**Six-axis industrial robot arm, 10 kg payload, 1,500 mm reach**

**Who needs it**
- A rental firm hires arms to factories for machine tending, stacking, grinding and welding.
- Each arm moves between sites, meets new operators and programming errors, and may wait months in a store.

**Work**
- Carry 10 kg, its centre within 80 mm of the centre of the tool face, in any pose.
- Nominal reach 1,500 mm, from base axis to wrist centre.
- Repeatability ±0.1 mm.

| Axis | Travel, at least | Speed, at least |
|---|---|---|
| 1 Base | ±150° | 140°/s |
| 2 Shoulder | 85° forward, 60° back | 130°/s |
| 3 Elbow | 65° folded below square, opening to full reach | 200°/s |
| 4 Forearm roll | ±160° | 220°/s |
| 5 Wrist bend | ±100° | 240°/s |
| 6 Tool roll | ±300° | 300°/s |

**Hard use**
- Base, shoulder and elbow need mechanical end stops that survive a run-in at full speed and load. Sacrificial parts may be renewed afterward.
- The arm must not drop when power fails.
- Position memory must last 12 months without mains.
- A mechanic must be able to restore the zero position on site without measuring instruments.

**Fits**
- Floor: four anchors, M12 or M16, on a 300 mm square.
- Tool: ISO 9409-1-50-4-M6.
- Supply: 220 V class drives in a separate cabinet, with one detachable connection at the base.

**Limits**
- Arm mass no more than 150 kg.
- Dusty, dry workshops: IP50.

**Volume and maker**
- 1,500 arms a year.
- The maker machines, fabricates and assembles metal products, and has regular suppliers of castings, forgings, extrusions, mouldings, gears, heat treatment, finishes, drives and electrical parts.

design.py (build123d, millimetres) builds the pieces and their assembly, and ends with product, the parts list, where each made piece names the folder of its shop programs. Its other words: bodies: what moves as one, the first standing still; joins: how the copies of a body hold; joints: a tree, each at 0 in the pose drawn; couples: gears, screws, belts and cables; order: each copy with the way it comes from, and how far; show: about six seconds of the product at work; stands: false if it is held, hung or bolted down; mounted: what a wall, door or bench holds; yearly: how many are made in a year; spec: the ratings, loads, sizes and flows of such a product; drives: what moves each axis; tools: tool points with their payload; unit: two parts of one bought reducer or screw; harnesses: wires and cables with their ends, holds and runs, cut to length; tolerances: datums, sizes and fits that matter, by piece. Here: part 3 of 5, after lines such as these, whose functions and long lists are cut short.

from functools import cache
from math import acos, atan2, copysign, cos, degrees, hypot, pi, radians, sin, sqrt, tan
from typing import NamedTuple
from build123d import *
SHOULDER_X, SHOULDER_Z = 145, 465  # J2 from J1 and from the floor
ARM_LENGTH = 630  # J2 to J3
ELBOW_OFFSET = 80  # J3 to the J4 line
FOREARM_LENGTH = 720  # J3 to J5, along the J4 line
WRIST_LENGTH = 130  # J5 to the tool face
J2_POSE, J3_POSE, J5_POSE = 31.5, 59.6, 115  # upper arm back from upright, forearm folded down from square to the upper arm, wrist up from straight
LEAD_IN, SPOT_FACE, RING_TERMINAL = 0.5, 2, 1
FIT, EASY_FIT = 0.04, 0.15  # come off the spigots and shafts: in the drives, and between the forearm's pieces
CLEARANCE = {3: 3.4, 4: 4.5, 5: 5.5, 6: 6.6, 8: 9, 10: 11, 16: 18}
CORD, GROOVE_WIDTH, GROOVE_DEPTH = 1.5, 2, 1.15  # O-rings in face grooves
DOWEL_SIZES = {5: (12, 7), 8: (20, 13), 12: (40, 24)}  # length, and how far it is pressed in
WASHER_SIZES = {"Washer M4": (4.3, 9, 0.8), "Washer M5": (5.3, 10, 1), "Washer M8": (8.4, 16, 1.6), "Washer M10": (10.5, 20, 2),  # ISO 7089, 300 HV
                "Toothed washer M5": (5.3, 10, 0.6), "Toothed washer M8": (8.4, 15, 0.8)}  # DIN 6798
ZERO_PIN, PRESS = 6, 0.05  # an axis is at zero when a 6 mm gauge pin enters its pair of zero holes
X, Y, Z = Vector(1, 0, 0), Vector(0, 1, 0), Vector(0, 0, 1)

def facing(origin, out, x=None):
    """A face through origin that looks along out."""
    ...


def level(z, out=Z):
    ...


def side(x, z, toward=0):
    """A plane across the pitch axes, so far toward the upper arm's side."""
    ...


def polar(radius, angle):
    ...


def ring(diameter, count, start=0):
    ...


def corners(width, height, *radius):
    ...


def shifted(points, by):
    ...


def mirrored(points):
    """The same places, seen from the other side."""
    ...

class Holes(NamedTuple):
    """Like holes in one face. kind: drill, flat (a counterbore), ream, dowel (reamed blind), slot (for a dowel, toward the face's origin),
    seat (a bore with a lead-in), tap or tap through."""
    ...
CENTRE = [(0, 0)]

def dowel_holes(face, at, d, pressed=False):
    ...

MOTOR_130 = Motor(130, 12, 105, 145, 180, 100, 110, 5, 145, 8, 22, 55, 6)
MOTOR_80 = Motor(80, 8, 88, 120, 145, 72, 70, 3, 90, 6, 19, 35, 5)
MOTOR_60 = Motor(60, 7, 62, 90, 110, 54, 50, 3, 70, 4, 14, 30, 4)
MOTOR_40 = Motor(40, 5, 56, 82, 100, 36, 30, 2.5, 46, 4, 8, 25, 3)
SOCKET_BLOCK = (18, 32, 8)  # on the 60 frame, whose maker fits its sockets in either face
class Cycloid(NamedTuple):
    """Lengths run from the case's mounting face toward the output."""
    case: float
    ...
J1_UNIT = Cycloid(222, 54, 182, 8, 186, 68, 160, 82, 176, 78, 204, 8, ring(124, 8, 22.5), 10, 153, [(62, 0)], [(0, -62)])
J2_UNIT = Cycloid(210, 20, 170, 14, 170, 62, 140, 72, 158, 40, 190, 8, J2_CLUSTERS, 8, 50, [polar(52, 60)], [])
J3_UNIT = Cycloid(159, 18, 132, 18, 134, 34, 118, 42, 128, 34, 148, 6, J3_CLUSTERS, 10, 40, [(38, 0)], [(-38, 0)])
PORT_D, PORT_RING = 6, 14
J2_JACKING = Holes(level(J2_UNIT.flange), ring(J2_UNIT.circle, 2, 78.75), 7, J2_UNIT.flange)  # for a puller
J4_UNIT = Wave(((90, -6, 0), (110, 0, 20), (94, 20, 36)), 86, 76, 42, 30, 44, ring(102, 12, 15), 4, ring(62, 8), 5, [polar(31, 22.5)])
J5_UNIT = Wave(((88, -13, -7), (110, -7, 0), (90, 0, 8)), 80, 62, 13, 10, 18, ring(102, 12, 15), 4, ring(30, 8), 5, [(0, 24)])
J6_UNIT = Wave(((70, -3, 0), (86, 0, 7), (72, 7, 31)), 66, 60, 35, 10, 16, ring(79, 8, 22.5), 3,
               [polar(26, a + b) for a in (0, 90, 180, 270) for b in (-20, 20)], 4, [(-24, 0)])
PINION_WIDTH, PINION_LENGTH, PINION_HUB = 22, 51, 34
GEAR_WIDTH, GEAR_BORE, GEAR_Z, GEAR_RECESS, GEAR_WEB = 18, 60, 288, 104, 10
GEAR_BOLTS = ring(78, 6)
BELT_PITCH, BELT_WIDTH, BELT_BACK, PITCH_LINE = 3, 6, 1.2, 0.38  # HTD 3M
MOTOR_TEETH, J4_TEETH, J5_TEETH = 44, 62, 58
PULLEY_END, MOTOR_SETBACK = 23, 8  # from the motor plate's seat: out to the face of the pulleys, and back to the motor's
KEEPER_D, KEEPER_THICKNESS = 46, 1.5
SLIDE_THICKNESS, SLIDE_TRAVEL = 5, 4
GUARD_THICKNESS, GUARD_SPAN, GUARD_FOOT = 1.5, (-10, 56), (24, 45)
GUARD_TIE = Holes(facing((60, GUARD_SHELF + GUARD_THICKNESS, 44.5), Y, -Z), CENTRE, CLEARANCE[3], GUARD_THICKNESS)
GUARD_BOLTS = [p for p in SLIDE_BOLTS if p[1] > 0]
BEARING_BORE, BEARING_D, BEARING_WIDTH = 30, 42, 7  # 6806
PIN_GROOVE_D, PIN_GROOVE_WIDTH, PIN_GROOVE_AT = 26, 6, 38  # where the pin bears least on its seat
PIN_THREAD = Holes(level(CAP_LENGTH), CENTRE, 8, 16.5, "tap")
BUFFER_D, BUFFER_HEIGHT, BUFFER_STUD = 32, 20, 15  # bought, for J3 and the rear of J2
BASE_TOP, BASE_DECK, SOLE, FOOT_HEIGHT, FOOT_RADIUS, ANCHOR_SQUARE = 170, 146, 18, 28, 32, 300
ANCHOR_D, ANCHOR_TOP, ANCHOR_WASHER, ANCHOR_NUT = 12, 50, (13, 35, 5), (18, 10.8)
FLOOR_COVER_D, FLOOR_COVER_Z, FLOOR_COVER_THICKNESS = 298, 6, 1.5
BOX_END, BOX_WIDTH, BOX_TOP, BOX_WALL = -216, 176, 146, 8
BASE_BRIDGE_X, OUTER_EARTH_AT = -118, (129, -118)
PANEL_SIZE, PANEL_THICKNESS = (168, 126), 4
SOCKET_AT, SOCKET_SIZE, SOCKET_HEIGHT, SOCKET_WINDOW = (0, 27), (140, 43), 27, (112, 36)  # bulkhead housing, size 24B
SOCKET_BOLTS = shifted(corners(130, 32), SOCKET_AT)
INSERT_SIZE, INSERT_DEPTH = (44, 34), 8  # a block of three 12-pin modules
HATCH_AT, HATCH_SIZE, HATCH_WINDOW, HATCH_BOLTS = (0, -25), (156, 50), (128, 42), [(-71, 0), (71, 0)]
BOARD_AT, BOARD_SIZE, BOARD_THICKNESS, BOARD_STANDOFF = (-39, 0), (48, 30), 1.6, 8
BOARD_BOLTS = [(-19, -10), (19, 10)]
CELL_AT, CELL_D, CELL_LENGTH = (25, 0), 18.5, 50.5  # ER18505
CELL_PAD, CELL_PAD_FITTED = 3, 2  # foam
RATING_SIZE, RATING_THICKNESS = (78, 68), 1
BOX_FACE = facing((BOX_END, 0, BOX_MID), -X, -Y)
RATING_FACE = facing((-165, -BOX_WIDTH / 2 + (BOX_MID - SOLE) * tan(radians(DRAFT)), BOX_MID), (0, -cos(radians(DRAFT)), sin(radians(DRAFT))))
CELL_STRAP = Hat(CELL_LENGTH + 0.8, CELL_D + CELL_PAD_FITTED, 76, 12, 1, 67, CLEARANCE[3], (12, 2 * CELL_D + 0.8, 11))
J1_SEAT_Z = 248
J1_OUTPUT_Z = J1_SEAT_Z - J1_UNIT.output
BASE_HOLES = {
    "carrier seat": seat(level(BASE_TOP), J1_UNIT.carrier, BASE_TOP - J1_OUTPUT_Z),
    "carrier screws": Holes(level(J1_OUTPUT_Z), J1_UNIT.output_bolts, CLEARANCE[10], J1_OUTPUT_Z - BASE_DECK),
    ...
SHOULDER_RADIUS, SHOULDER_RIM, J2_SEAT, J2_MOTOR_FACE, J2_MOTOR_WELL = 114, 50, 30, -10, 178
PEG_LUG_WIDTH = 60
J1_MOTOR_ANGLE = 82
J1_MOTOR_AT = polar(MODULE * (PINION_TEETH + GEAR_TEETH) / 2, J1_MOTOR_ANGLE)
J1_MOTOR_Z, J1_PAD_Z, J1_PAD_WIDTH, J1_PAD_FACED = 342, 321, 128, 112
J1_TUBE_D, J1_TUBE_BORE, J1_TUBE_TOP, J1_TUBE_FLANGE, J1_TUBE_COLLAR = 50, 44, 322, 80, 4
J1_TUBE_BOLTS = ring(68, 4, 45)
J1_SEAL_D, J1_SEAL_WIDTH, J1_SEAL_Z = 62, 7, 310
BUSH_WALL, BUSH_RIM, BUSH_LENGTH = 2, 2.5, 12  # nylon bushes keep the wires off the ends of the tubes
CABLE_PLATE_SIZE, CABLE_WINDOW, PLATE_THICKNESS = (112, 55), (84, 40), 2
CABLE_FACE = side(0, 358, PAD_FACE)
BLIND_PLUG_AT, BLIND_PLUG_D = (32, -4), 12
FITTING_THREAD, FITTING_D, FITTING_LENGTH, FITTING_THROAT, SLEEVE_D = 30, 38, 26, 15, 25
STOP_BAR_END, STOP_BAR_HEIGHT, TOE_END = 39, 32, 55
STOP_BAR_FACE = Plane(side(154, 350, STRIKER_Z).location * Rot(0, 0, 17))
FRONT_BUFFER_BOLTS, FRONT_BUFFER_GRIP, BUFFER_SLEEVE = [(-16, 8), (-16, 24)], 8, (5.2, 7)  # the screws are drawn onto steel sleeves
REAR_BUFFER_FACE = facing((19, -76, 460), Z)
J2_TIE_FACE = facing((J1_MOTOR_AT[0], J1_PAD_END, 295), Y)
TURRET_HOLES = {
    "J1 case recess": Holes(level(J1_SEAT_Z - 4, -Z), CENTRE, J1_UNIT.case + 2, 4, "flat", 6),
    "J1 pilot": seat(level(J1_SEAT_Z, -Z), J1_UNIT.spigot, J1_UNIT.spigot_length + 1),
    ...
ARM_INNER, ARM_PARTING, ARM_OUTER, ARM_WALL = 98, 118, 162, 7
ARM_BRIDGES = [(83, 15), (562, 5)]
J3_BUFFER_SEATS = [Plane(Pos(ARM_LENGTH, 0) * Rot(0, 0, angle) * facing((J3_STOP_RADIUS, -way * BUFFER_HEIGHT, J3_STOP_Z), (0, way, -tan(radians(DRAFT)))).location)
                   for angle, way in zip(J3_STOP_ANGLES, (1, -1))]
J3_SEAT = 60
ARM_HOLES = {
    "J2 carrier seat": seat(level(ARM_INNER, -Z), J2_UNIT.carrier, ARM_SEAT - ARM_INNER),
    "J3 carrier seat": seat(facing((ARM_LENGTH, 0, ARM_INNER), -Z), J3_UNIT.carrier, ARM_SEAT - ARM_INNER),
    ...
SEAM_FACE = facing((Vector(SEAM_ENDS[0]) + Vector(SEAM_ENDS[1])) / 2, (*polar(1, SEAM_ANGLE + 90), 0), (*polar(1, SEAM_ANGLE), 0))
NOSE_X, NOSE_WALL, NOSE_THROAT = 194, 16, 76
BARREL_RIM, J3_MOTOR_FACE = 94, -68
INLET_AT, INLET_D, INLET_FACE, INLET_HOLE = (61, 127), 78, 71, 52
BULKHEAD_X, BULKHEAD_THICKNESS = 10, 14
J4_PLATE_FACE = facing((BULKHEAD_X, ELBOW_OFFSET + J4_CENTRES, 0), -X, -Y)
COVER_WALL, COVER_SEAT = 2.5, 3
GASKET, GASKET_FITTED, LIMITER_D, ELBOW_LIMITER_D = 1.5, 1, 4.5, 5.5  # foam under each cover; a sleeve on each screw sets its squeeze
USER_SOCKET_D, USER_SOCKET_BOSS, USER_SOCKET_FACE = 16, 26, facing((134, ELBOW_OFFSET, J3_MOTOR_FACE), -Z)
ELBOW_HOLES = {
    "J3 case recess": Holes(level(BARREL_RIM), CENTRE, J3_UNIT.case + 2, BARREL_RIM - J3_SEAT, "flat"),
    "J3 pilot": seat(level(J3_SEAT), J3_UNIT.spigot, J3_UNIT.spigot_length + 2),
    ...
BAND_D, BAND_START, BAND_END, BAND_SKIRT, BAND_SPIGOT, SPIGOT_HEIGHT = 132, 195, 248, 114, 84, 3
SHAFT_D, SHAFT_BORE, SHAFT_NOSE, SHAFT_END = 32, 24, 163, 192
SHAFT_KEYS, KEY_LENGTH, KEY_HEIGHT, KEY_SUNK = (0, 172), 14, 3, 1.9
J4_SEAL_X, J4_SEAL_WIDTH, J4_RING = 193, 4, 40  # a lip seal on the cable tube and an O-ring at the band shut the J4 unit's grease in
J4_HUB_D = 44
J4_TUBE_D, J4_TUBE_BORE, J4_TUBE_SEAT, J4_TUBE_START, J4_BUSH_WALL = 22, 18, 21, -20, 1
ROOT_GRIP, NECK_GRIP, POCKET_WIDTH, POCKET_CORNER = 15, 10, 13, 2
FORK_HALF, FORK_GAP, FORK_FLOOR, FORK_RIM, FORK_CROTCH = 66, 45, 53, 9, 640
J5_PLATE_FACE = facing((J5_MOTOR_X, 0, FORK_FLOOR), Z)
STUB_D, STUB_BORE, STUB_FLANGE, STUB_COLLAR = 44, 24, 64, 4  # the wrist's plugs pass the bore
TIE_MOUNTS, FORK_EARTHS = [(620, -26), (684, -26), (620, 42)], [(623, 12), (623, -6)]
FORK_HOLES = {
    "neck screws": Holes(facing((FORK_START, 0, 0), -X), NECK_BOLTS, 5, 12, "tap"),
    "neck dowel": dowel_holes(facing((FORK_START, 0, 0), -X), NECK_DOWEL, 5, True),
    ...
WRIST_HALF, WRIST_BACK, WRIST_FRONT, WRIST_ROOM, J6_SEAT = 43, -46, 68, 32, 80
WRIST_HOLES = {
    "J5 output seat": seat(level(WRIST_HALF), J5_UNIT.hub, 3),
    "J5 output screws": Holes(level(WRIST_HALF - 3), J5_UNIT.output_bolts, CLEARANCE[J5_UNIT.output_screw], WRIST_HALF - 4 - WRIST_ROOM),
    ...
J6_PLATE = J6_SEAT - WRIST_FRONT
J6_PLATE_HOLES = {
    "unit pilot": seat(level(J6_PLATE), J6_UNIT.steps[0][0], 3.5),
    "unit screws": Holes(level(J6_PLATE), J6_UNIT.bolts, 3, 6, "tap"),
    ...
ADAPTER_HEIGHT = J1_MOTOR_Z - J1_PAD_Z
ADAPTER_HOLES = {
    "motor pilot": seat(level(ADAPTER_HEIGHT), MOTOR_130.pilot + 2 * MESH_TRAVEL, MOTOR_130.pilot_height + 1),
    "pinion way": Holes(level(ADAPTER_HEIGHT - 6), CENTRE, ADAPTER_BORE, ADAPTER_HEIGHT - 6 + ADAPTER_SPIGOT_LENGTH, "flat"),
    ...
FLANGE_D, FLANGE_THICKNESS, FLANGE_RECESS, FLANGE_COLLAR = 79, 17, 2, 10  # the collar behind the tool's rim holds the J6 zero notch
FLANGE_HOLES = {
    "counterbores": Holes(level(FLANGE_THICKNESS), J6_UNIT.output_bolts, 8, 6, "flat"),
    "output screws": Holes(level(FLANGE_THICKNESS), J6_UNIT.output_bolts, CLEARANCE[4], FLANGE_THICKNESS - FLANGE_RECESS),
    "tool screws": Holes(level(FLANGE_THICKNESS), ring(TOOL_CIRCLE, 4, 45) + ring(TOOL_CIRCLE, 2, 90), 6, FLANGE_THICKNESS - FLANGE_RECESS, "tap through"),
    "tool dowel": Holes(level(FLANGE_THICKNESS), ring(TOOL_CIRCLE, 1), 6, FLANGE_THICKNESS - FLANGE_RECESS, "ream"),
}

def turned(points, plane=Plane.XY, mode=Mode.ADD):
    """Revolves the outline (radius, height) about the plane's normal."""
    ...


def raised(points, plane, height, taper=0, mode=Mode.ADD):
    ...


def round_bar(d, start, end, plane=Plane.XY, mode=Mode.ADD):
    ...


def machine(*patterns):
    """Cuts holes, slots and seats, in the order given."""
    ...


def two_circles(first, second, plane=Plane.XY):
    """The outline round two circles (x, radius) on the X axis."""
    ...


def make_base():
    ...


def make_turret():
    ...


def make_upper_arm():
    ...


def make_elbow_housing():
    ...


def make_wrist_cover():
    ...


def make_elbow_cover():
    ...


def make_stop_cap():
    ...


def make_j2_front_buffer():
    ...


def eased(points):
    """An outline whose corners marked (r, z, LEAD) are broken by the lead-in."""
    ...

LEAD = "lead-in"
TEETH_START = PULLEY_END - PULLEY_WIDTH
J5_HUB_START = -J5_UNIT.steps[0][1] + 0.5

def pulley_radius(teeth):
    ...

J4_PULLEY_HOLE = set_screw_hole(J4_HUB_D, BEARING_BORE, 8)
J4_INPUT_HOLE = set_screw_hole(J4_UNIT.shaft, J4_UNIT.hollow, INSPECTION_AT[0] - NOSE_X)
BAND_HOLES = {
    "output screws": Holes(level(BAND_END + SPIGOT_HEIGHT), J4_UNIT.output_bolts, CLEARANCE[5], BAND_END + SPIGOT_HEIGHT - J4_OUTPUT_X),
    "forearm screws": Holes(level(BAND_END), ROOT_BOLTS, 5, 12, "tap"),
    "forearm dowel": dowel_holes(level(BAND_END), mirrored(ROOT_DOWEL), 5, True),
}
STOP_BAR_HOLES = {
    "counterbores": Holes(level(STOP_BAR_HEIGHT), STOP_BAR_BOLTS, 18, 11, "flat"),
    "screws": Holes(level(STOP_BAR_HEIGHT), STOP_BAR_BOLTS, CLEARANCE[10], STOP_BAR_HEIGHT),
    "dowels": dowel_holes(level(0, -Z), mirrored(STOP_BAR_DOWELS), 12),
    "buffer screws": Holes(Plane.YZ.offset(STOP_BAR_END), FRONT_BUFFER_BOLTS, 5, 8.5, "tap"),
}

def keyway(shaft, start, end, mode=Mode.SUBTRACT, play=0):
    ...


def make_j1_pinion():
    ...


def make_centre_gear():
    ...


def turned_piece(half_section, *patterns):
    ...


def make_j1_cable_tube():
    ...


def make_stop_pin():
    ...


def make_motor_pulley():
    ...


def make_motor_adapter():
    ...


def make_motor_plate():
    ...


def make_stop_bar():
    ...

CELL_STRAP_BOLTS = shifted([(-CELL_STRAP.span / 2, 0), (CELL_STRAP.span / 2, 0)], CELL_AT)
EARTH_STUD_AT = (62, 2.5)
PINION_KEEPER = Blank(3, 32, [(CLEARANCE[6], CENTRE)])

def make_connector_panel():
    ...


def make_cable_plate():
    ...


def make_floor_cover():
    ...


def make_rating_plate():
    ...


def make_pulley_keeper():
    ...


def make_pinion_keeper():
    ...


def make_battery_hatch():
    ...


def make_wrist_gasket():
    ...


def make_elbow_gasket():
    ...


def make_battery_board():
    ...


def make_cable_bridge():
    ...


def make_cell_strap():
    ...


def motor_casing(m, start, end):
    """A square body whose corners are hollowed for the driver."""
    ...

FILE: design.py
def motor_sockets(m, way=1):
    """Mouths of the power and the encoder socket. The two large frames have round sockets that face outward, the 60 frame flat ones that face the load
    or, with way -1, the rear, and the 40 frame has two leads that face each other."""
    if m.frame < 60:
        return Vector(m.frame / 2 + 4, 4, -30), Vector(m.frame / 2 + 4, 6, 6 - m.length)
    if m.frame > 60:
        return (Vector(m.frame / 2 + 6, m.frame / 6, 20 - m.brake), Vector(m.cap / 2 + 6, -m.frame / 6, 12 - m.length))
    return tuple(Vector(m.frame / 2 + 5.5, y, way * (SOCKET_BLOCK[2] / 2 + 1) - SOCKET_BLOCK[2] / 2 - m.brake) for y in (9, -9))


def servo_stator(m):
    with BuildPart() as part:
        raised(corners(m.frame, m.frame, m.frame / 8), Plane.XY, -m.flange)
        turned(eased([(0, 0), ((m.pilot - FIT) / 2, 0), ((m.pilot - FIT) / 2, m.pilot_height, LEAD), (0, m.pilot_height)]))
        motor_casing(m, m.flange, m.stator)
        round_bar(m.shaft + 4 + FIT, -m.stator, m.pilot_height, mode=Mode.SUBTRACT)
        round_bar(m.frame / 2 + 1, -m.stator, -2 * m.flange, mode=Mode.SUBTRACT)
        machine(Holes(Plane.XY, m.bolts, CLEARANCE[m.screw], m.flange))
        if m.frame > 60:
            groove(m.pilot + 4, 0, -1)
        elif m.frame < 60:
            with Locations(motor_sockets(m)[0] + (-2, 0, 5)):
                Box(10, 16, 10)
    return part.part


def servo_brake(m):
    with BuildPart() as part:
        motor_casing(m, m.stator, m.brake)
        round_bar(m.shaft + FIT, -m.brake, -m.stator, mode=Mode.SUBTRACT)
        round_bar(0.6 * m.frame + 2, -m.brake, 10 - m.brake, mode=Mode.SUBTRACT)
        if m.frame > 60:
            round_bar((POWER_PLUG if m is MOTOR_130 else SMALL_PLUG).thread, -8, PLUG_THREAD, facing(motor_sockets(m)[0], X))
    return part.part


def servo_encoder(m):
    with BuildPart() as part:
        turned([(0, -m.length), (m.cap / 2, -m.length, 3), (m.cap / 2, -m.brake), (0, -m.brake)])
        if m.frame > 60:
            round_bar(SMALL_PLUG.thread, -22, PLUG_THREAD, facing(motor_sockets(m)[1], X))
        elif m.frame == 60:
            with Locations((m.frame / 2 + 1, 0, -m.brake - SOCKET_BLOCK[2] / 2)):
                Box(*SOCKET_BLOCK)
        else:
            with Locations(motor_sockets(m)[1] + (-5, 0, -2.5)):
                Box(16, 10, 5)
        round_bar(m.cap - 6, 4 - m.length, -m.brake, mode=Mode.SUBTRACT)
    return part.part


def rotor_thread(m):
    return Holes(level(m.shaft_length), CENTRE, m.end_screw, 3 * m.end_screw, "tap")


def servo_rotor(m):
    """Shaft and key, magnet pack, brake disc and code disc."""
    r, pack, disc, shoulder = m.shaft / 2, m.frame / 4, 0.3 * m.frame, m.pilot_height + 1
    with BuildPart() as part:
        turned(eased([(0, m.shaft_length), (r, m.shaft_length, LEAD), (r, shoulder), (r + 2, shoulder), (r + 2, -2 * m.flange - 0.1),
                      (pack, -2 * m.flange - 0.1), (pack, 0.1 - m.stator), (r, 0.1 - m.stator), (r, 9.7 - m.brake), (disc, 9.7 - m.brake),
                      (disc, 6 - m.brake), (r, 6 - m.brake), (r, -m.brake - 6), (pack, -m.brake - 6), (pack, -m.brake - 8), (0, -m.brake - 8)]))
        keyway(m.shaft, shoulder + 3, m.shaft_length - 2, Mode.ADD, FIT)
        machine(rotor_thread(m))
    return part.part


# ---------------------------------------------------------------- bought reducers: mounting face on z = 0, output toward +z; their teeth are not drawn
def sleeve(bore, d, start, end):
    return [(bore / 2, start), (d / 2, start), (d / 2, end), (bore / 2, end)]


def groove(bore, z, way, at=(0, 0)):
    """The face groove for an O-ring of that bore."""
    turned(sleeve(bore + CORD - GROOVE_WIDTH, bore + CORD + GROOVE_WIDTH, z, z + way * GROOVE_DEPTH), facing((*at, 0), Z), Mode.SUBTRACT)


def main_bearing_places(c):
    return 2 - c.spigot_length, c.nose_end - 17


def cycloid_case(c):
    with BuildPart() as part:
        turned(eased([(c.carrier / 2 + 1, -c.spigot_length), ((c.spigot - FIT) / 2, -c.spigot_length, LEAD), ((c.spigot - FIT) / 2, 0), (c.case / 2, 0),
                      (c.case / 2, c.flange, LEAD), (c.nose / 2, c.flange), (c.nose / 2, c.nose_end, LEAD), (c.carrier / 2 + 1, c.nose_end)]))
        round_bar(c.bearing, 2 - c.spigot_length, c.nose_end - 2, mode=Mode.SUBTRACT)
        groove(c.spigot + 3, 0, 1)
        machine(Holes(level(c.flange), c.bolts, CLEARANCE[c.screw], c.flange), *[J2_JACKING] * (c is J2_UNIT))
    return part.part


def cycloid_threads(c):
    threads = [Holes(level(c.output), c.output_bolts, c.output_screw, 2 * c.output_screw + 2, "tap")]
    return threads + [Holes(level(c.output), J1_TUBE_BOLTS, 4, 8, "tap")] * (c is J1_UNIT)


def output_dowels(unit):
    return dowel_holes(level(unit.output), unit.dowels, 8 if isinstance(unit, Cycloid) else 5, True)


def cycloid_carrier(c):
    r, (rear, front), tube = (c.carrier - FIT) / 2, main_bearing_places(c), J1_TUBE_D / 2 + 0.1
    hollow = [(tube, c.output - 14), (tube, c.output - 2), (tube + 0.8, c.output)] if c is J1_UNIT else [(c.bore / 2, c.output)]
    with BuildPart() as part:
        turned(eased([(r, c.output, LEAD), (r, front - 0.05), (r + 3, front - 0.05), (r + 3, rear + 10.05), (r, rear + 10.05), (r, rear),
                      (c.bore / 2, rear), (c.bore / 2, c.output - 14), *hollow]))
        groove(c.seal, c.output, -1)
        machine(*cycloid_threads(c), output_dowels(c))
        for x, y in c.ports:
            groove(PORT_RING, c.output, -1, (x, y))
            round_bar(PORT_D + 2, c.output, front - 10, facing((x, y, 0), Z), Mode.SUBTRACT)
            round_bar(PORT_D, 0, r, facing((x, y, front - 5), (x, y, 0), Z), Mode.SUBTRACT)
    return part.part


def main_bearing(c):
    return turned_piece(sleeve(c.carrier, c.bearing, 0, 10))


def output_seal(c):
    return turned_piece(sleeve(c.carrier, c.bearing, c.nose_end - 7, c.nose_end - 2))


def input_gear(c, m, motor_face):
    """The reducer's input gear, keyed on the motor's shaft and drawn against its shoulder."""
    start, floor, r = motor_face + m.pilot_height + 1, motor_face + m.shaft_length + 1, c.bore / 2 - 1
    with BuildPart() as part:
        turned(eased([(m.shaft / 2, start, LEAD), (r, start), (r, c.output - 8, LEAD), (6, c.output - 8), (6, floor + 7), (CLEARANCE[m.end_screw] / 2, floor + 7),
                      (CLEARANCE[m.end_screw] / 2, floor), (m.shaft / 2, floor)]))
        keyway(m.shaft, start, floor)
    return part.part


J1_INPUT_THREADS = Holes(level(J1_SEAT_Z - GEAR_Z, -Z), GEAR_BOLTS, 5, 10, "tap through")
J1_INPUT_BEARINGS = (0, 58)


def j1_input():
    """The hollow input gear of the J1 reducer, with the flange for the centre gear."""
    top, r, bore = J1_SEAT_Z - GEAR_Z, (GEAR_BORE - FIT) / 2, J1_TUBE_D / 2 + 1.5
    return turned_piece(eased([(bore, top - 9), (r, top - 9, LEAD), (r, top), (45, top), (45, top + 10), (r, top + 10), (r, 10.05), (38, 10.05),
                               (38, 57.95), (r, 57.95), (r, 67), (bore, 67)]), J1_INPUT_THREADS)


def wave_flange(w):
    return max(w.steps)[1:]


def wave_housing(w):
    """Circular spline, cover and the outer ring's seat."""
    rear, front, (start, end) = w.steps[0][1], w.steps[-1][2], wave_flange(w)
    rim = [((d - FIT) / 2, z) for d, *ends in w.steps for z in ends]
    return turned_piece(eased([(w.shaft / 2 + FIT, rear), (*rim[0], LEAD), *rim[1:-1], (*rim[-1], LEAD), (w.bore / 2, front), (w.bore / 2, rear + 3),
                               (w.shaft / 2 + FIT, rear + 3)]), Holes(level(end), w.bolts, CLEARANCE[w.screw], end - start))


def wave_bearing(w):
    """The crossed-roller ring."""
    front, r = w.steps[-1][2], w.hub / 2
    return turned_piece([(r, front - 7), (w.bore / 2, front - 7), (w.bore / 2, front), (r, front), (r, front - 2), (r + 1.5, front - 3.5), (r, front - 5)])


def wave_threads(w):
    return Holes(level(w.output), w.output_bolts, w.output_screw, 2 * w.output_screw + 1.5, "tap")


def flexspline(w):
    """The thin cup with its output hub."""
    rear, front, r, cup, bore = w.steps[0][1] + 4, w.steps[-1][2], (w.hub - FIT) / 2, w.bore / 2 - 0.3, w.hollow / 2
    with BuildPart() as part:
        turned(eased([(bore, w.output), (r, w.output, LEAD), (r, front - 2), (r + 1.5, front - 3.5), (r, front - 5), (r, front - 7.5),
                      (cup, front - 7.5), (cup, rear), (cup - 0.8, rear), (cup - 0.8, front - 9), (bore, front - 9)]))
        machine(wave_threads(w), output_dowels(w))
        if w is J4_UNIT:
            groove(J4_RING, w.output, -1)
    return part.part


J5_INPUT_END = 1 - PULLEY_END
J5_INPUT_THREAD = Holes(level(J5_INPUT_END, -Z), CENTRE, 4, 11, "tap")
J6_MOTOR_FACE = -J6_PLATE - SPIGOT_HEIGHT


def wave_generator(w):
    rear = w.steps[0][1]
    with BuildPart() as part:
        round_bar(w.bore - 2.4, rear + 4, rear + 10)
        round_bar(w.shaft + 6, rear + 3.05, rear + 4)
        if w is J4_UNIT:
            round_bar(w.shaft, SHAFT_NOSE - NOSE_X, rear + 4)
            round_bar(w.shaft + 6, rear - 2, rear - 0.05)
            round_bar(w.hollow, SHAFT_NOSE - NOSE_X, rear + 10, mode=Mode.SUBTRACT)
            keyway(w.hollow, SHAFT_NOSE - NOSE_X, SHAFT_KEYS[1] + KEY_LENGTH / 2 + 1 - NOSE_X)
            machine(J4_INPUT_HOLE)
        elif w is J5_UNIT:
            round_bar(w.shaft, rear, rear + 4)
            round_bar(w.shaft + 6, -J5_HUB_START, rear - 0.05)
            round_bar(MOTOR_60.shaft, J5_INPUT_END, rear)
            keyway(MOTOR_60.shaft, J5_INPUT_END + 0.5, -J5_HUB_START, Mode.ADD, FIT)
            machine(J5_INPUT_THREAD)
        else:
            start, floor = J6_MOTOR_FACE + MOTOR_40.pilot_height + 1, J6_MOTOR_FACE + MOTOR_40.shaft_length + 1
            round_bar(w.shaft, start, floor + 3)
            round_bar(MOTOR_40.shaft, start, floor, mode=Mode.SUBTRACT)
            round_bar(CLEARANCE[3], floor, floor + 3, mode=Mode.SUBTRACT)
            keyway(MOTOR_40.shaft, start, floor)
    return part.part


# ---------------------------------------------------------------- other bought parts
def timing_belt(teeth, distance):
    """From the motor's pulley along +x."""
    ends = ((0, pulley_radius(MOTOR_TEETH)), (distance, pulley_radius(teeth)))
    with BuildPart() as part:
        for grown, mode in ((BELT_BACK, Mode.ADD), (0.02, Mode.SUBTRACT)):
            extrude(two_circles(*((x, r + grown) for x, r in ends), level(TEETH_START + 1)), BELT_WIDTH, dir=Z, mode=mode)
    return part.part


def o_ring(bore):
    with BuildPart() as part:
        Torus((bore + CORD) / 2, CORD / 2)
    return part.part


def hexagon(across, start, end, mode=Mode.ADD):
    raised(ring(across / cos(pi / 6), 6), level(start), end - start, mode=mode)


HEADS = {3: (5.5, 2.5), 4: (7, 3), 5: (8.5, 4), 6: (10, 5), 8: (13, 6), 10: (16, 8)}  # ISO 4762: head, key
STANDARDS = {"Cap screw": "ISO4762", "Tool screw": "ISO4762", "Button screw": "ISO7380", "Set screw": "ISO4026", "Grease plug": "DIN906"}


@cache
def screw(name):
    """A standard screw by its name, such as Cap screw M8x70."""
    kind, size = name.rsplit(" M", 1)
    (d, length), standard = map(int, size.split("x")), STANDARDS[kind]
    r, tip = d / 2, min(0.12 * d, 0.6)
    shank = [(0, -length), (r - tip, -length), (r, tip - length), (r, 0)]
    with BuildPart() as part:
        if standard == "ISO4762":
            head, key = HEADS[d]
            turned([*shank, (head / 2, 0), (head / 2, 0.9 * d), (head / 2 - 0.09 * d, d), (0, d)])
            hexagon(key, 0.45 * d, d, Mode.SUBTRACT)
        elif standard == "ISO7380":
            turned([*shank, (0.95 * d, 0), (0.95 * d, 0.08 * d), (0.72 * d, 0.42 * d, 0.6 * d), (0.39 * d, 0.55 * d), (0, 0.55 * d)])
            hexagon(0.62 * d, 0.22 * d, 0.55 * d, Mode.SUBTRACT)
        else:
            turned([*shank, (0, 0)])
            hexagon(r, -0.39 * d, 0, Mode.SUBTRACT)
    return part.part


def zero_plug():
    """Its stem is drawn at its free size."""
    r = ZERO_PIN / 2
    return turned_piece([(0, -6), (r + 0.4, -6, 1), (r + 0.4, 0), (r + 2, 0), (r + 2, 1.5, 1), (0, 1.5)])


def stud_buffer():
    r = BUFFER_D / 2
    return turned_piece([(0, -BUFFER_STUD), (4, -BUFFER_STUD), (4, 0), (r, 0), (r, BUFFER_HEIGHT, 2), (0, BUFFER_HEIGHT)])


def rod(d, start, end):
    return turned_piece(eased([(0, start), (d / 2, start, LEAD), (d / 2, end, LEAD), (0, end)]))


def anchor_stud():
    return turned_piece(eased([(0, -ANCHOR_TOP), (ANCHOR_D / 2, -ANCHOR_TOP), (ANCHOR_D / 2, 0, LEAD), (0, 0)]))


def nut(d, across, height):
    with BuildPart() as part:
        hexagon(across, 0, height)
        round_bar(d, 0, height, mode=Mode.SUBTRACT)
    return part.part


def cable_bush(d, length, wall=BUSH_WALL):
    """Its rounded rim stands on z = 0."""
    r, bore = d / 2, d / 2 - wall
    return turned_piece([(bore, -length, wall / 2), (r, -length), (r, 0), (r + 1, 0), (r + 1, BUSH_RIM, 0.5), (bore, BUSH_RIM, wall + 0.2)])


def gland(thread, bore):
    with BuildPart() as part:
        turned([(bore / 2, -8), (thread / 2, -8), (thread / 2, 0), (thread / 2 + 1, 0), (thread / 2 + 1, 14, 3), (bore / 2, 14)])
        hexagon(thread + 3, 0, 4)
        round_bar(bore, 0, 4, mode=Mode.SUBTRACT)
    return part.part


def sleeve_fitting():
    """Grips the conduit, and seals on the bundle in its throat; its thread passes the plate."""
    r, bore = FITTING_D / 2, SLEEVE_D / 2
    return turned_piece([(bore, -3), (FITTING_THROAT / 2, -3), (FITTING_THROAT / 2, -8, 2), (FITTING_THREAD / 2, -8), (FITTING_THREAD / 2, 0), (r + 4, 0), (r + 4, 5, 1.5), (r - 2, 5), (r - 2, 8), (r, 8),
                         (r, FITTING_LENGTH - 8, 2), (r - 3, FITTING_LENGTH - 8), (r - 3, FITTING_LENGTH, 2), (bore, FITTING_LENGTH)])


def lock_nut(thread):
    with BuildPart() as part:
        hexagon(thread + 4, -4, 0)
        round_bar(thread, -4, 0, mode=Mode.SUBTRACT)
    return part.part


def blind_plug():
    r = BLIND_PLUG_D / 2
    return turned_piece([(0, -8), (r, -8), (r, 0), (r + 2.5, 0), (r + 2.5, 10, 3), (0, 10)])


def user_socket():
    """A four-pin panel socket with its screw cap on."""
    r = USER_SOCKET_D / 2
    return turned_piece([(0, -9), (r, -9), (r, 0), (r + 3, 0), (r + 3, 2), (r, 2), (r, 4), (r + 2.5, 4), (r + 2.5, 18, 2), (0, 18)])


class Plug(NamedTuple):
    """An angled round plug: it stands out of the socket along z, and the cable leaves along +x."""
    d: float
    height: float
    reach: float
    thread: int


POWER_PLUG, SMALL_PLUG, PLUG_THREAD = Plug(30, 58, 44, 23), Plug(20, 26, 32, 17), 7


def angled_plug(p):
    with BuildPart() as part:
        r = p.d / 2
        turned([(0, PLUG_THREAD), (p.thread / 2, PLUG_THREAD), (p.thread / 2, 0), (r + 1, 0), (r + 1, r, 1), (r - 1, r), (r - 1, p.height + r, r / 2), (0, p.height + r)])
        turned([(0, 0), (r - 2, 0), (r - 2, p.reach - 12), (r - 1, p.reach - 12), (r - 1, p.reach, 3), (0, p.reach)], facing((0, 0, p.height), X))
    return part.part


def socket_housing():
    with BuildPart() as part:
        raised(corners(*SOCKET_SIZE, 4), Plane.XY, 4)
        raised(corners(SOCKET_WINDOW[0] + 5, SOCKET_WINDOW[1] + 5, 4), Plane.XY, SOCKET_HEIGHT)
        raised(corners(SOCKET_SIZE[0], 14, 2), level(8), 12)
        raised(corners(*SOCKET_WINDOW, 2), level(4), SOCKET_HEIGHT, mode=Mode.SUBTRACT)
        raised(corners(2 * INSERT_SIZE[0], INSERT_SIZE[1]), Plane.XY, 4, mode=Mode.SUBTRACT)
        machine(Holes(level(4), shifted(SOCKET_BOLTS, (-SOCKET_AT[0], -SOCKET_AT[1])), CLEARANCE[4], 4))
    return part.part


def socket_insert():
    with BuildPart() as part:
        raised(corners(*INSERT_SIZE), level(-INSERT_DEPTH), INSERT_DEPTH + SOCKET_HEIGHT - 3)
        with BuildSketch(level(SOCKET_HEIGHT - 3)):
            with GridLocations(INSERT_SIZE[0] / 3, 0, 3, 1), GridLocations(5, 5, 2, 6):
                Rectangle(2.5, 2.5)
        extrude(amount=-8, mode=Mode.SUBTRACT)
    return part.part


STANDOFF_THREAD = Holes(level(BOARD_STANDOFF), CENTRE, 3, 5.5, "tap")


def standoff():
    with BuildPart() as part:
        hexagon(5.5, 0, BOARD_STANDOFF)
        round_bar(3, -PANEL_THICKNESS, 0)
        machine(STANDOFF_THREAD)
    return part.part


TIE_SADDLE = (-10, 5)  # beside the screw, above the floor


def tie_mount():
    with BuildPart() as part:
        raised([(-4.5, 4, 2), (-4.5, -15, 2), (4.5, -15, 2), (4.5, 4, 2)], Plane.XY, 2)
        raised(shifted(corners(9, 6), (0, TIE_SADDLE[0])), Plane.XY, TIE_SADDLE[1])
        raised(shifted(corners(5, 6), (0, TIE_SADDLE[0])), level(2), 1.6, mode=Mode.SUBTRACT)
        round_bar(CLEARANCE[3], 0, 2, mode=Mode.SUBTRACT)
    return part.part


# ---------------------------------------------------------------- where everything stands
FLOOR, FLIP = Location(), Rot(180, 0, 0)
ARM = side(SHOULDER_X, SHOULDER_Z).location * Rot(0, 0, 90 + J2_POSE)
ELBOW = ARM * Pos(ARM_LENGTH, 0) * Rot(0, 0, -J3_POSE - 90)
FORE = ELBOW * Pos(0, ELBOW_OFFSET)
WRIST = FORE * Pos(FOREARM_LENGTH, 0) * Rot(0, 0, J5_POSE)
J4_LINE, J6_LINE = FORE * Plane.YZ.location, WRIST * Plane.YZ.location

J1_CASE = level(J1_SEAT_Z, -Z).location
J1_GEAR = Rot(0, 0, J1_MOTOR_ANGLE)
J1_MOTOR = facing((*J1_MOTOR_AT, J1_MOTOR_Z), -Z, -X).location
J1_ROTOR = facing((*J1_MOTOR_AT, J1_MOTOR_Z), -Z, polar(1, J1_MOTOR_ANGLE)).location
J1_PINION = J1_ROTOR * Pos(0, 0, MOTOR_130.pilot_height + 1)
ADAPTER = Pos(*J1_MOTOR_AT, J1_PAD_Z)
J2_CASE, J2_CARRIER = side(SHOULDER_X, SHOULDER_Z, J2_SEAT).location, ARM * Pos(0, 0, J2_SEAT)
J2_MOTOR = side(SHOULDER_X, SHOULDER_Z, J2_MOTOR_FACE).location * Rot(0, 0, -90)
J3_CASE, J3_CARRIER = ELBOW * Pos(0, 0, J3_SEAT), ARM * Pos(ARM_LENGTH, 0, J3_SEAT)
J3_MOTOR = ELBOW * Pos(0, 0, J3_MOTOR_FACE)
J4_CASE, J4_PLATE = J4_LINE * Pos(0, 0, NOSE_X), ELBOW * J4_PLATE_FACE.location
J4_WHEEL = FORE * facing((BULKHEAD_X, 0, 0), -X).location
J5_CASE, J5_OUTPUT = FORE * Pos(FOREARM_LENGTH, 0, FORK_FLOOR) * FLIP, WRIST * Pos(0, 0, FORK_FLOOR) * FLIP
J5_PLATE, J5_WHEEL = FORE * J5_PLATE_FACE.location, J5_CASE * FLIP
J4_MOTOR, J5_MOTOR = (plate * Pos(0, 0, -MOTOR_SETBACK) for plate in (J4_PLATE, J5_PLATE))
J5_CASING = J5_MOTOR * Rot(0, 0, 180)
J6_CASE = J6_LINE * Pos(0, 0, J6_SEAT)
J6_MOTOR = J6_CASE * Pos(0, 0, J6_MOTOR_FACE)
FLANGE = J6_LINE * Pos(0, 0, WRIST_LENGTH - FLANGE_THICKNESS)

PANEL_AT = BOX_FACE.location
SOCKET = PANEL_AT * Pos(*SOCKET_AT, PANEL_THICKNESS)
BATTERY = PANEL_AT * Pos(*HATCH_AT, PANEL_THICKNESS)
BOARD = BATTERY * Pos(*BOARD_AT) * FLIP * Pos(0, 0, BOARD_STANDOFF)
CELLS = [BATTERY * Pos(CELL_AT[0], CELL_AT[1] + y, -CELL_PAD_FITTED - CELL_D / 2) * Rot(0, -90, 0) for y in (CELL_D / 2, -CELL_D / 2)]
BRIDGES = [at * Rot(0, 0, 90) * FLIP for at in (Pos(BASE_BRIDGE_X, 0, BOX_TOP - BOX_WALL), *(ARM * Pos(*p, ARM_OUTER - ARM_WALL) for p in ARM_BRIDGES))]
TURRET_OUTLET = CABLE_FACE.offset(PLATE_THICKNESS).location
ELBOW_INLET = ELBOW * Pos(*INLET_AT, INLET_FACE + PLATE_THICKNESS)
MOTOR_GLAND, J3_GLAND = TURRET_HOLES["motor gland"].face.location, ELBOW * ELBOW_HOLES["J3 motor gland"].face.location
USER_SOCKET = ELBOW * USER_SOCKET_FACE.location
ANCHORS = [Pos(x, y, FOOT_HEIGHT - 1) for x, y in corners(ANCHOR_SQUARE, ANCHOR_SQUARE)]
J1_STOP = TURRET_HOLES["stop pin seat"].face.location
J3_BUFFERS = [ARM * face.location for face in J3_BUFFER_SEATS]
STOP_BAR = STOP_BAR_FACE.location
TUBE_BUSHES = [Pos(0, 0, J1_TUBE_TOP), Pos(0, 0, J1_OUTPUT_Z - J1_TUBE_COLLAR) * FLIP]

J4_BUSHES = [J4_LINE * Pos(0, 0, BAND_END + SPIGOT_HEIGHT), J4_LINE * Pos(0, 0, J4_TUBE_START) * FLIP]
J5_STUB = FORE * Pos(FOREARM_LENGTH, 0, -FORK_FLOOR)
MOUNTS = [J2_TIE_FACE.location, *(FORE * level(-FORK_FLOOR, -Z).location * Pos(*p) for p in TIE_MOUNTS), J4_PLATE * GUARD_TIE.face.location]
SQUEEZED = GROOVE_DEPTH / 2
COVER_SIDES = [FORE * turn * Pos(0, 0, FORK_HALF) for turn in (FLOOR, FLIP)]
SEAM = ELBOW * SEAM_FACE.location


def into(frame, holes, grip):
    """A screw for each of these holes, with its head so far above them."""
    return [frame * holes.face.location * Pos(x, y, grip) for x, y in holes.at]


def behind(frame, places, grip):
    return [frame * Pos(x, y, -grip) * FLIP for x, y in places]


def washer(d):
    return WASHER_SIZES[f"Washer M{d}"][2]


EARTH_GRIP = RING_TERMINAL + WASHER_SIZES["Toothed washer M5"][2]
KEY_TOP = BEARING_BORE / 2 - KEY_SUNK + KEY_HEIGHT
# Every set of screws: what it holds, the screw, the body that it moves with, and its places.
# Cap screws are class 12.9. All but the cover and earth screws go in with thread locker, and the taper plugs with thread sealant.
# The carrier screws are drawn to 22 kN (M8) and 35 kN (M10), which their washers spread to 160 MPa on the arm.
# Every earth screw has a toothed washer, and a flat face that is masked from the paint.
SCREWS = {
    "outer earth": ("Cap screw M8x12", "base", into(FLOOR, BASE_HOLES["earth screw"], WASHER_SIZES["Toothed washer M8"][2])),
    "J1 carrier": ("Cap screw M10x35", "base", into(J1_CASE, cycloid_threads(J1_UNIT)[0], J1_OUTPUT_Z - BASE_DECK - 1)),
    "J1 tube": ("Cap screw M4x10", "base", into(J1_CASE, cycloid_threads(J1_UNIT)[1], J1_TUBE_COLLAR)),
    "base bridge": ("Button screw M4x12", "base", into(FLOOR, BASE_HOLES["bridge screws"], 0)),
    "floor cover": ("Button screw M4x8", "base", into(FLOOR, BASE_HOLES["floor cover screws"], FLOOR_COVER_THICKNESS)),
    "panel": ("Button screw M5x12", "base", into(FLOOR, BASE_HOLES["panel screws"], PANEL_THICKNESS)),
    "socket": ("Cap screw M4x8", "base", [PANEL_AT * Pos(*p, PANEL_THICKNESS + 4) for p in SOCKET_BOLTS]),
    "hatch": ("Button screw M4x8", "base", [BATTERY * Pos(*p, PANEL_THICKNESS + washer(4)) for p in HATCH_BOLTS]),
    "panel earth": ("Button screw M5x6", "base", behind(PANEL_AT, [EARTH_STUD_AT], EARTH_GRIP)),
    "base earth": ("Button screw M5x10", "base", into(FLOOR, BASE_HOLES["inner earth screws"], EARTH_GRIP)),
    "board": ("Button screw M3x6", "base", [BOARD * Pos(*p, BOARD_THICKNESS) for p in BOARD_BOLTS]),
    "cell strap": ("Button screw M3x5", "base", behind(BATTERY, CELL_STRAP_BOLTS, CELL_STRAP.thickness)),
    "rating plate": ("Button screw M3x5", "base", into(FLOOR, BASE_HOLES["rating plate screws"], RATING_THICKNESS)),
    "J1 drain": ("Grease plug M10x8", "base", into(FLOOR, BASE_HOLES["drain plug"], 0)),
    "centre gear": ("Cap screw M5x20", "J1 gear", into(J1_GEAR * J1_CASE, J1_INPUT_THREADS, GEAR_WEB)),
    "pinion": ("Button screw M6x16", "J1 rotor", [J1_PINION * Pos(0, 0, PINION_LENGTH + PINION_KEEPER.thickness)]),
    "J1 case": ("Cap screw M8x70", "turret", into(FLOOR, TURRET_HOLES["J1 case screws"], J1_UNIT.flange)),
    "J1 cap": ("Cap screw M8x16", "turret", into(J1_STOP, PIN_THREAD, washer(8))),
    "stop pin": ("Set screw M6x16", "turret", into(FLOOR, TURRET_HOLES["stop pin screw"], 16 - (PEG_LUG_WIDTH - PIN_GROOVE_D) / 2)),
    "adapter": ("Cap screw M6x20", "turret", into(FLOOR, TURRET_HOLES["adapter screws"], ADAPTER_HEIGHT - 12)),
    "J1 motor": ("Cap screw M8x25", "turret", into(ADAPTER, ADAPTER_HOLES["motor screws"], MOTOR_130.flange)),
    "J2 case": ("Cap screw M8x35", "turret", into(FLOOR, TURRET_HOLES["J2 case screws"], J2_UNIT.flange)),
    "J2 motor": ("Cap screw M8x25", "turret", into(FLOOR, TURRET_HOLES["J2 motor screws"], MOTOR_130.flange)),
    "cable plate": ("Button screw M4x8", "turret", into(FLOOR, TURRET_HOLES["cable plate screws"], PLATE_THICKNESS)),
    "stop bar": ("Cap screw M10x45", "turret", into(FLOOR, TURRET_HOLES["stop bar screws"], STOP_BAR_HEIGHT - STOP_BAR_HOLES["counterbores"].depth)),
    "J2 buffer": ("Cap screw M5x16", "turret", into(STOP_BAR, STOP_BAR_HOLES["buffer screws"], FRONT_BUFFER_GRIP + washer(5))),
    "J1 grease": ("Grease plug M10x8", "turret", into(FLOOR, TURRET_HOLES["grease plug"], 0)),
    "J2 outlet": ("Grease plug M10x8", "turret", into(FLOOR, TURRET_HOLES["J2 grease outlet"], 0)),
    "turret tie": ("Button screw M3x8", "turret", into(FLOOR, TURRET_HOLES["tie mount screw"], 2)),
    "J2 input": ("Cap screw M6x20", "J2 rotor", into(J2_MOTOR, rotor_thread(MOTOR_130), 8)),
    "J2 carrier": ("Cap screw M8x30", "upper arm", into(ARM, ARM_HOLES["J2 screws"], washer(8) - SPOT_FACE)),
    "J3 carrier": ("Cap screw M10x25", "upper arm", into(ARM, ARM_HOLES["J3 screws"], washer(10) - SPOT_FACE)),
    "arm grease": ("Grease plug M10x8", "upper arm", into(ARM, ARM_HOLES["J2 grease plug"], 0) + into(ARM, ARM_HOLES["J3 grease plug"], 0)),
    "arm bridges": ("Button screw M4x12", "upper arm", into(ARM, ARM_HOLES["bridge screws"], 0)),
    "hub": ("Cap screw M4x8", "upper arm", into(ARM, ARM_HOLES["hub screw"], 0)),
    "arm earth": ("Button screw M5x10", "upper arm", into(ARM, ARM_HOLES["earth screws"], EARTH_GRIP)),
    "J3 input": ("Cap screw M5x20", "J3 rotor", into(J3_MOTOR, rotor_thread(MOTOR_80), 8)),
    "J3 case": ("Cap screw M6x30", "elbow", into(ELBOW, ELBOW_HOLES["J3 case screws"], J3_UNIT.flange)),
    "J3 motor": ("Cap screw M6x20", "elbow", into(ELBOW, ELBOW_HOLES["J3 motor screws"], MOTOR_80.flange)),
    "inlet": ("Button screw M4x8", "elbow", into(ELBOW, ELBOW_HOLES["inlet screws"], PLATE_THICKNESS)),
    "inspection": ("Grease plug M10x8", "elbow", into(ELBOW, ELBOW_HOLES["inspection plug"], 0)),
    "J3 outlet": ("Grease plug M10x8", "elbow", into(ELBOW, ELBOW_HOLES["J3 grease outlet"], 0)),
    "J4 unit": ("Cap screw M4x30", "elbow", into(ELBOW, ELBOW_HOLES["J4 unit screws"], wave_flange(J4_UNIT)[1])),
    "J4 motor": ("Cap screw M4x16", "elbow", [J4_MOTOR * Pos(*p, -MOTOR_60.flange) * FLIP for p in MOTOR_60.bolts]),
    "J4 plate": ("Cap screw M4x14", "elbow", [J4_PLATE * Pos(*p, SLIDE_THICKNESS + washer(4)) for p in mirrored(GUARD_BOLTS)]),
    "belt guard": ("Cap screw M4x14", "elbow", [J4_PLATE * Pos(*p, SLIDE_THICKNESS + GUARD_THICKNESS) for p in GUARD_BOLTS]),
    "guard tie": ("Button screw M3x8", "elbow", into(J4_PLATE, GUARD_TIE, 2)),
    "elbow earth": ("Button screw M5x10", "elbow", into(ELBOW, ELBOW_HOLES["earth screws"], EARTH_GRIP)),
    "elbow cover": ("Button screw M4x12", "elbow", into(ELBOW, ELBOW_HOLES["cover screws"], GASKET_FITTED + COVER_SEAT)),
    "J4 keeper": ("Button screw M4x10", "J4 rotor", [J4_PLATE * Pos(0, 0, PULLEY_END + KEEPER_THICKNESS)]),
    "J4 input": ("Set screw M4x6", "J4 shaft", into(J4_CASE, J4_INPUT_HOLE, KEY_TOP + 6 - J4_UNIT.shaft / 2)),
    "J4 pulley": ("Set screw M4x6", "J4 shaft", into(J4_WHEEL, J4_PULLEY_HOLE, KEY_TOP + 6 - J4_HUB_D / 2)),
    "band": ("Cap screw M5x25", "forearm", into(J4_LINE, BAND_HOLES["output screws"], 0)),
    "forearm root": ("Cap screw M5x25", "forearm", into(J4_LINE, BAND_HOLES["forearm screws"], ROOT_GRIP)),
    "forearm neck": ("Cap screw M5x20", "forearm", into(FORE, FORK_HOLES["neck screws"], NECK_GRIP)),
    "J5 unit": ("Cap screw M4x14", "forearm", into(FORE, FORK_HOLES["J5 unit screws"], -wave_flange(J5_UNIT)[0])),
    "stub": ("Cap screw M4x12", "forearm", into(FORE, FORK_HOLES["stub screws"], STUB_COLLAR)),
    "J5 motor": ("Cap screw M4x16", "forearm", [J5_MOTOR * Pos(*p, -MOTOR_60.flange) * FLIP for p in MOTOR_60.bolts]),
    "J5 plate": ("Cap screw M4x14", "forearm", into(FORE, FORK_HOLES["motor plate screws"], SLIDE_THICKNESS + washer(4))),
    "fork ties": ("Button screw M3x8", "forearm", into(FORE, FORK_HOLES["tie mount screws"], 2)),
    "fork earth": ("Button screw M5x10", "forearm", into(FORE, FORK_HOLES["earth screws"], EARTH_GRIP)),
    "belt cover": ("Button screw M3x10", "forearm", into(FORE, FORK_HOLES["belt cover screws"], GASKET_FITTED + COVER_SEAT)),
    "cable cover": ("Button screw M3x10", "forearm", into(FORE, FORK_HOLES["cable cover screws"], GASKET_FITTED + COVER_SEAT)),
    "J5 motor keeper": ("Button screw M4x10", "J5 rotor", [J5_PLATE * Pos(0, 0, PULLEY_END + KEEPER_THICKNESS)]),
    "J5 keeper": ("Button screw M4x10", "J5 input", [J5_WHEEL * Pos(0, 0, PULLEY_END + KEEPER_THICKNESS)]),
    "J5 output": ("Cap screw M5x16", "wrist", into(J5_OUTPUT, wave_threads(J5_UNIT), WRIST_HOLES["J5 output screws"].depth)),
    "wrist earth": ("Button screw M5x10", "wrist", into(WRIST, WRIST_HOLES["earth screw"], EARTH_GRIP)),
    "J6 plate": ("Cap screw M5x16", "wrist", into(WRIST, WRIST_HOLES["plate screws"], J6_PLATE - J6_PLATE_HOLES["corner counterbores"].depth)),
    "J6 motor": ("Cap screw M4x14", "wrist", [J6_MOTOR * Pos(*p, -MOTOR_40.flange) * FLIP for p in MOTOR_40.bolts]),
    "J6 unit": ("Cap screw M3x12", "wrist", [J6_CASE * Pos(*p, wave_flange(J6_UNIT)[1]) for p in J6_UNIT.bolts]),
    "J6 input": ("Cap screw M3x12", "J6 rotor", into(J6_MOTOR, rotor_thread(MOTOR_40), 4)),
    "flange": ("Cap screw M4x16", "flange", into(FLANGE, FLANGE_HOLES["counterbores"], -FLANGE_HOLES["counterbores"].depth)),
    "tool": ("Tool screw M6x12", "flange", into(FLANGE, FLANGE_HOLES["tool screws"], 0)),
}

# Washers under sets of screws, and the dowels that clock each link, listed in the same way.
WASHERS = {label: (name, *SCREWS[label][1:]) for name, labels in (
    ("Washer M4", ("hatch", "J4 plate", "J5 plate")), ("Washer M5", ("J2 buffer",)), ("Washer M8", ("J2 carrier", "J1 cap")), ("Washer M10", ("J3 carrier",)),
    ("Toothed washer M5", ("panel earth", "base earth", "arm earth", "elbow earth", "fork earth", "wrist earth")),
    ("Toothed washer M8", ("outer earth",))) for label in labels}
DOWELS = {
    "J1": ("Dowel 8x20", "base", into(J1_CASE, output_dowels(J1_UNIT), 0)),
    "stop bar": ("Dowel 12x40", "turret", into(FLOOR, TURRET_HOLES["stop bar dowels"], 0)),
    "J2": ("Dowel 8x20", "upper arm", into(J2_CARRIER, output_dowels(J2_UNIT), 0)),
    "J3": ("Dowel 8x20", "upper arm", into(J3_CARRIER, output_dowels(J3_UNIT), 0)),
    "J4": ("Dowel 5x12", "forearm", into(J4_CASE, output_dowels(J4_UNIT), 0)),
    "root": ("Dowel 5x12", "forearm", into(J4_LINE, BAND_HOLES["forearm dowel"], 0)),
    "neck": ("Dowel 5x12", "forearm", into(FORE, FORK_HOLES["neck dowel"], 0)),
    "J5": ("Dowel 5x12", "wrist", into(J5_OUTPUT, output_dowels(J5_UNIT), 0)),
    "J6": ("Dowel 5x12", "flange", into(J6_CASE, output_dowels(J6_UNIT), 0)),
}
DOWEL_HOSTS = {**{axis: f"{axis} reducer carrier-1" for axis in ("J1", "J2", "J3")}, **{axis: f"{axis} flexspline-1" for axis in ("J4", "J5", "J6")},
               "stop bar": "Turret-1", "root": "J4 band-1", "neck": "Fork-1"}  # each m6 pin is pressed into an H7 hole of this piece


def everywhere(name, table, shape):
    return [place * shape for kind, _, places in table.values() if kind == name for place in places]


def screws(name):
    return everywhere(name, SCREWS, screw(name))


def washers(name):
    bore, d, thickness = WASHER_SIZES[name]
    return everywhere(name, WASHERS, Pos(0, 0, -thickness) * turned_piece(sleeve(bore, d, 0, thickness)))


def dowels(d):
    length, grip = DOWEL_SIZES[d]
    return everywhere(f"Dowel {d}x{length}", DOWELS, Pos(0, 0, -grip) * rod(d, 0, length))


def copies(label, table=SCREWS):
    """The names of one set."""
    name, _, places = table[label]
    before = sum(len(s[2]) for s in list(table.values())[:list(table).index(label)] if s[0] == name)
    return [f"{name}-{before + k + 1}" for k in range(len(places))]


def spot(frame, x=0, y=0, z=0):
    return list((frame * Pos(x, y, z)).position)


def aim(frame, direction=Z):
    return list((frame * Pos(Vector(direction).normalized())).position - frame.position)


def plug_place(motor, m, socket, leaves):
    return motor * facing(motor_sockets(m)[socket], X, leaves).location


POWER_PLUGS = [plug_place(J1_MOTOR, MOTOR_130, 0, (0, -1, 1)), plug_place(J2_MOTOR, MOTOR_130, 0, (0, -4, -3))]
SMALL_PLUGS = [plug_place(J1_MOTOR, MOTOR_130, 1, Z), plug_place(J2_MOTOR, MOTOR_130, 1, -Y), plug_place(J3_MOTOR, MOTOR_80, 0, Z),
               plug_place(J3_MOTOR, MOTOR_80, 1, Z)]

if __name__ == "__main__":
    stator, brake, encoder, rotor = ({m: f(m) for m in (MOTOR_130, MOTOR_80, MOTOR_60, MOTOR_40)} for f in (servo_stator, servo_brake, servo_encoder, servo_rotor))
    bridge, wrist_cover, motor_plate, motor_pulley, keeper = make_cable_bridge(), make_wrist_cover(), make_motor_plate(), make_motor_pulley(), make_pulley_keeper()
    gasket = make_wrist_gasket()
    ball_bearings = [J4_LINE * Pos(0, 0, BULKHEAD_X), WRIST * Pos(0, 0, -WRIST_HALF)]
    assembly = Compound(children=[
        make_base(),  # Base-1
        *[Pos(*p, ANCHOR_TOP) * anchor_stud() for p in corners(ANCHOR_SQUARE, ANCHOR_SQUARE)],  # Anchor stud
        *[p * turned_piece(sleeve(*ANCHOR_WASHER[:2], 0, ANCHOR_WASHER[2])) for p in ANCHORS],  # Anchor washer
        *[p * Pos(0, 0, ANCHOR_WASHER[2]) * nut(ANCHOR_D, *ANCHOR_NUT) for p in ANCHORS],  # Anchor nut
        level(FLOOR_COVER_Z, -Z).location * make_floor_cover(),  # Floor cover-1
        RATING_FACE.location * make_rating_plate(),  # Rating plate-1
        PANEL_AT * make_connector_panel(),  # Connector panel-1
        SOCKET * socket_housing(),  # Socket housing-1
        *[SOCKET * Pos(k * INSERT_SIZE[0] / 2, 0) * socket_insert() for k in (1, -1)],  # Socket insert
        BATTERY * make_battery_hatch(),  # Battery hatch-1
        BOARD * make_battery_board(),  # Battery board-1
        *[BOARD * Pos(*p, -BOARD_STANDOFF) * standoff() for p in BOARD_BOLTS],  # Standoff
        *[p * turned_piece(sleeve(0, CELL_D, -CELL_LENGTH / 2, CELL_LENGTH / 2)) for p in CELLS],  # Encoder cell
        BATTERY * Pos(*CELL_AT, -CELL_PAD / 2) * Box(CELL_LENGTH - 5.5, 2 * CELL_D - 2, CELL_PAD),  # Cell pad-1
        BATTERY * Pos(*CELL_AT) * FLIP * make_cell_strap(),  # Cell strap-1
        *[p * bridge for p in BRIDGES],  # Cable bridge
        Pos(0, 0, J1_OUTPUT_Z) * make_j1_cable_tube(),  # J1 cable tube-1
        *[p * cable_bush(J1_TUBE_BORE, BUSH_LENGTH) for p in TUBE_BUSHES],  # Tube bush
        Pos(0, 0, J1_SEAL_Z) * turned_piece(sleeve(J1_TUBE_D, J1_SEAL_D + 0.25, 0, J1_SEAL_WIDTH)),  # Tube seal-1
        J1_CASE * cycloid_case(J1_UNIT),  # J1 reducer case-1
        J1_CASE * cycloid_carrier(J1_UNIT),  # J1 reducer carrier-1
        *[J1_CASE * Pos(0, 0, z) * main_bearing(J1_UNIT) for z in main_bearing_places(J1_UNIT)],  # J1 main bearing
        J1_CASE * output_seal(J1_UNIT),  # J1 output seal-1
        J1_GEAR * J1_CASE * j1_input(),  # J1 reducer input-1
        *[J1_CASE * Pos(0, 0, z) * turned_piece(sleeve(GEAR_BORE, J1_UNIT.bore, 0, 10)) for z in J1_INPUT_BEARINGS],  # J1 input bearing
        J1_GEAR * Pos(0, 0, GEAR_Z) * make_centre_gear(),  # Centre gear-1
        J1_PINION * make_j1_pinion(),  # J1 pinion-1
        J1_PINION * Pos(0, 0, PINION_LENGTH) * make_pinion_keeper(),  # Pinion keeper-1
        make_turret(),  # Turret-1
        ADAPTER * make_motor_adapter(),  # Motor adapter-1
        *[p * stator[MOTOR_130] for p in (J1_MOTOR, J2_MOTOR)],  # Servo 130 stator
        *[p * brake[MOTOR_130] for p in (J1_MOTOR, J2_MOTOR)],  # Servo 130 brake
        *[p * encoder[MOTOR_130] for p in (J1_MOTOR, J2_MOTOR)],  # Servo 130 encoder
        *[p * rotor[MOTOR_130] for p in (J1_ROTOR, J2_MOTOR)],  # Servo 130 rotor
        *[p * angled_plug(POWER_PLUG) for p in POWER_PLUGS],  # Plug M23
        *[p * angled_plug(SMALL_PLUG) for p in SMALL_PLUGS],  # Plug M17
        J1_STOP * make_stop_pin(),  # Stop pin-1
        J1_STOP * make_stop_cap(),  # Stop cap-1
        STOP_BAR * make_stop_bar(),  # Stop bar-1
        STOP_BAR * make_j2_front_buffer(),  # J2 front buffer-1
        *[p * turned_piece(sleeve(*BUFFER_SLEEVE, 0, FRONT_BUFFER_GRIP)) for p in into(STOP_BAR, STOP_BAR_HOLES["buffer screws"], 0)],  # Buffer sleeve
        REAR_BUFFER_FACE.location * stud_buffer(),  # J2 rear buffer-1
        CABLE_FACE.location * make_cable_plate(),  # Cable plate-1
        *[p * sleeve_fitting() for p in (TURRET_OUTLET, ELBOW_INLET)],  # Sleeve fitting
        *[p * Pos(0, 0, -PLATE_THICKNESS) * lock_nut(FITTING_THREAD) for p in (TURRET_OUTLET, ELBOW_INLET)],  # Fitting nut
        TURRET_OUTLET * Pos(*BLIND_PLUG_AT) * blind_plug(),  # Blind gland-1
        TURRET_OUTLET * Pos(*BLIND_PLUG_AT, -PLATE_THICKNESS) * lock_nut(BLIND_PLUG_D),  # Blind gland nut-1
        MOTOR_GLAND * gland(25, 14),  # Turret gland-1
        *[p * tie_mount() for p in MOUNTS],  # Tie mount
        J2_CASE * cycloid_case(J2_UNIT),  # J2 reducer case-1
        J2_CARRIER * cycloid_carrier(J2_UNIT),  # J2 reducer carrier-1
        *[J2_CASE * Pos(0, 0, z) * main_bearing(J2_UNIT) for z in main_bearing_places(J2_UNIT)],  # J2 main bearing
        J2_CASE * output_seal(J2_UNIT),  # J2 output seal-1
        J2_CASE * Rot(0, 0, -90) * input_gear(J2_UNIT, MOTOR_130, J2_MOTOR_FACE - J2_SEAT),  # J2 reducer input-1
        ARM * make_upper_arm(),  # Upper arm-1
        *[p * stud_buffer() for p in J3_BUFFERS],  # J3 buffer
        J3_CASE * cycloid_case(J3_UNIT),  # J3 reducer case-1
        J3_CARRIER * cycloid_carrier(J3_UNIT),  # J3 reducer carrier-1
        *[J3_CASE * Pos(0, 0, z) * main_bearing(J3_UNIT) for z in main_bearing_places(J3_UNIT)],  # J3 main bearing
        J3_CASE * output_seal(J3_UNIT),  # J3 output seal-1
        J3_CASE * input_gear(J3_UNIT, MOTOR_80, J3_MOTOR_FACE - J3_SEAT),  # J3 reducer input-1
        J3_MOTOR * stator[MOTOR_80],  # Servo 80 stator-1
        J3_MOTOR * brake[MOTOR_80],  # Servo 80 brake-1
        J3_MOTOR * encoder[MOTOR_80],  # Servo 80 encoder-1
        J3_MOTOR * rotor[MOTOR_80],  # Servo 80 rotor-1
        ELBOW * make_elbow_housing(),  # Elbow housing-1
        SEAM * make_elbow_gasket(),  # Elbow gasket-1
        SEAM * Pos(0, 0, GASKET_FITTED) * make_elbow_cover(),  # Elbow cover-1
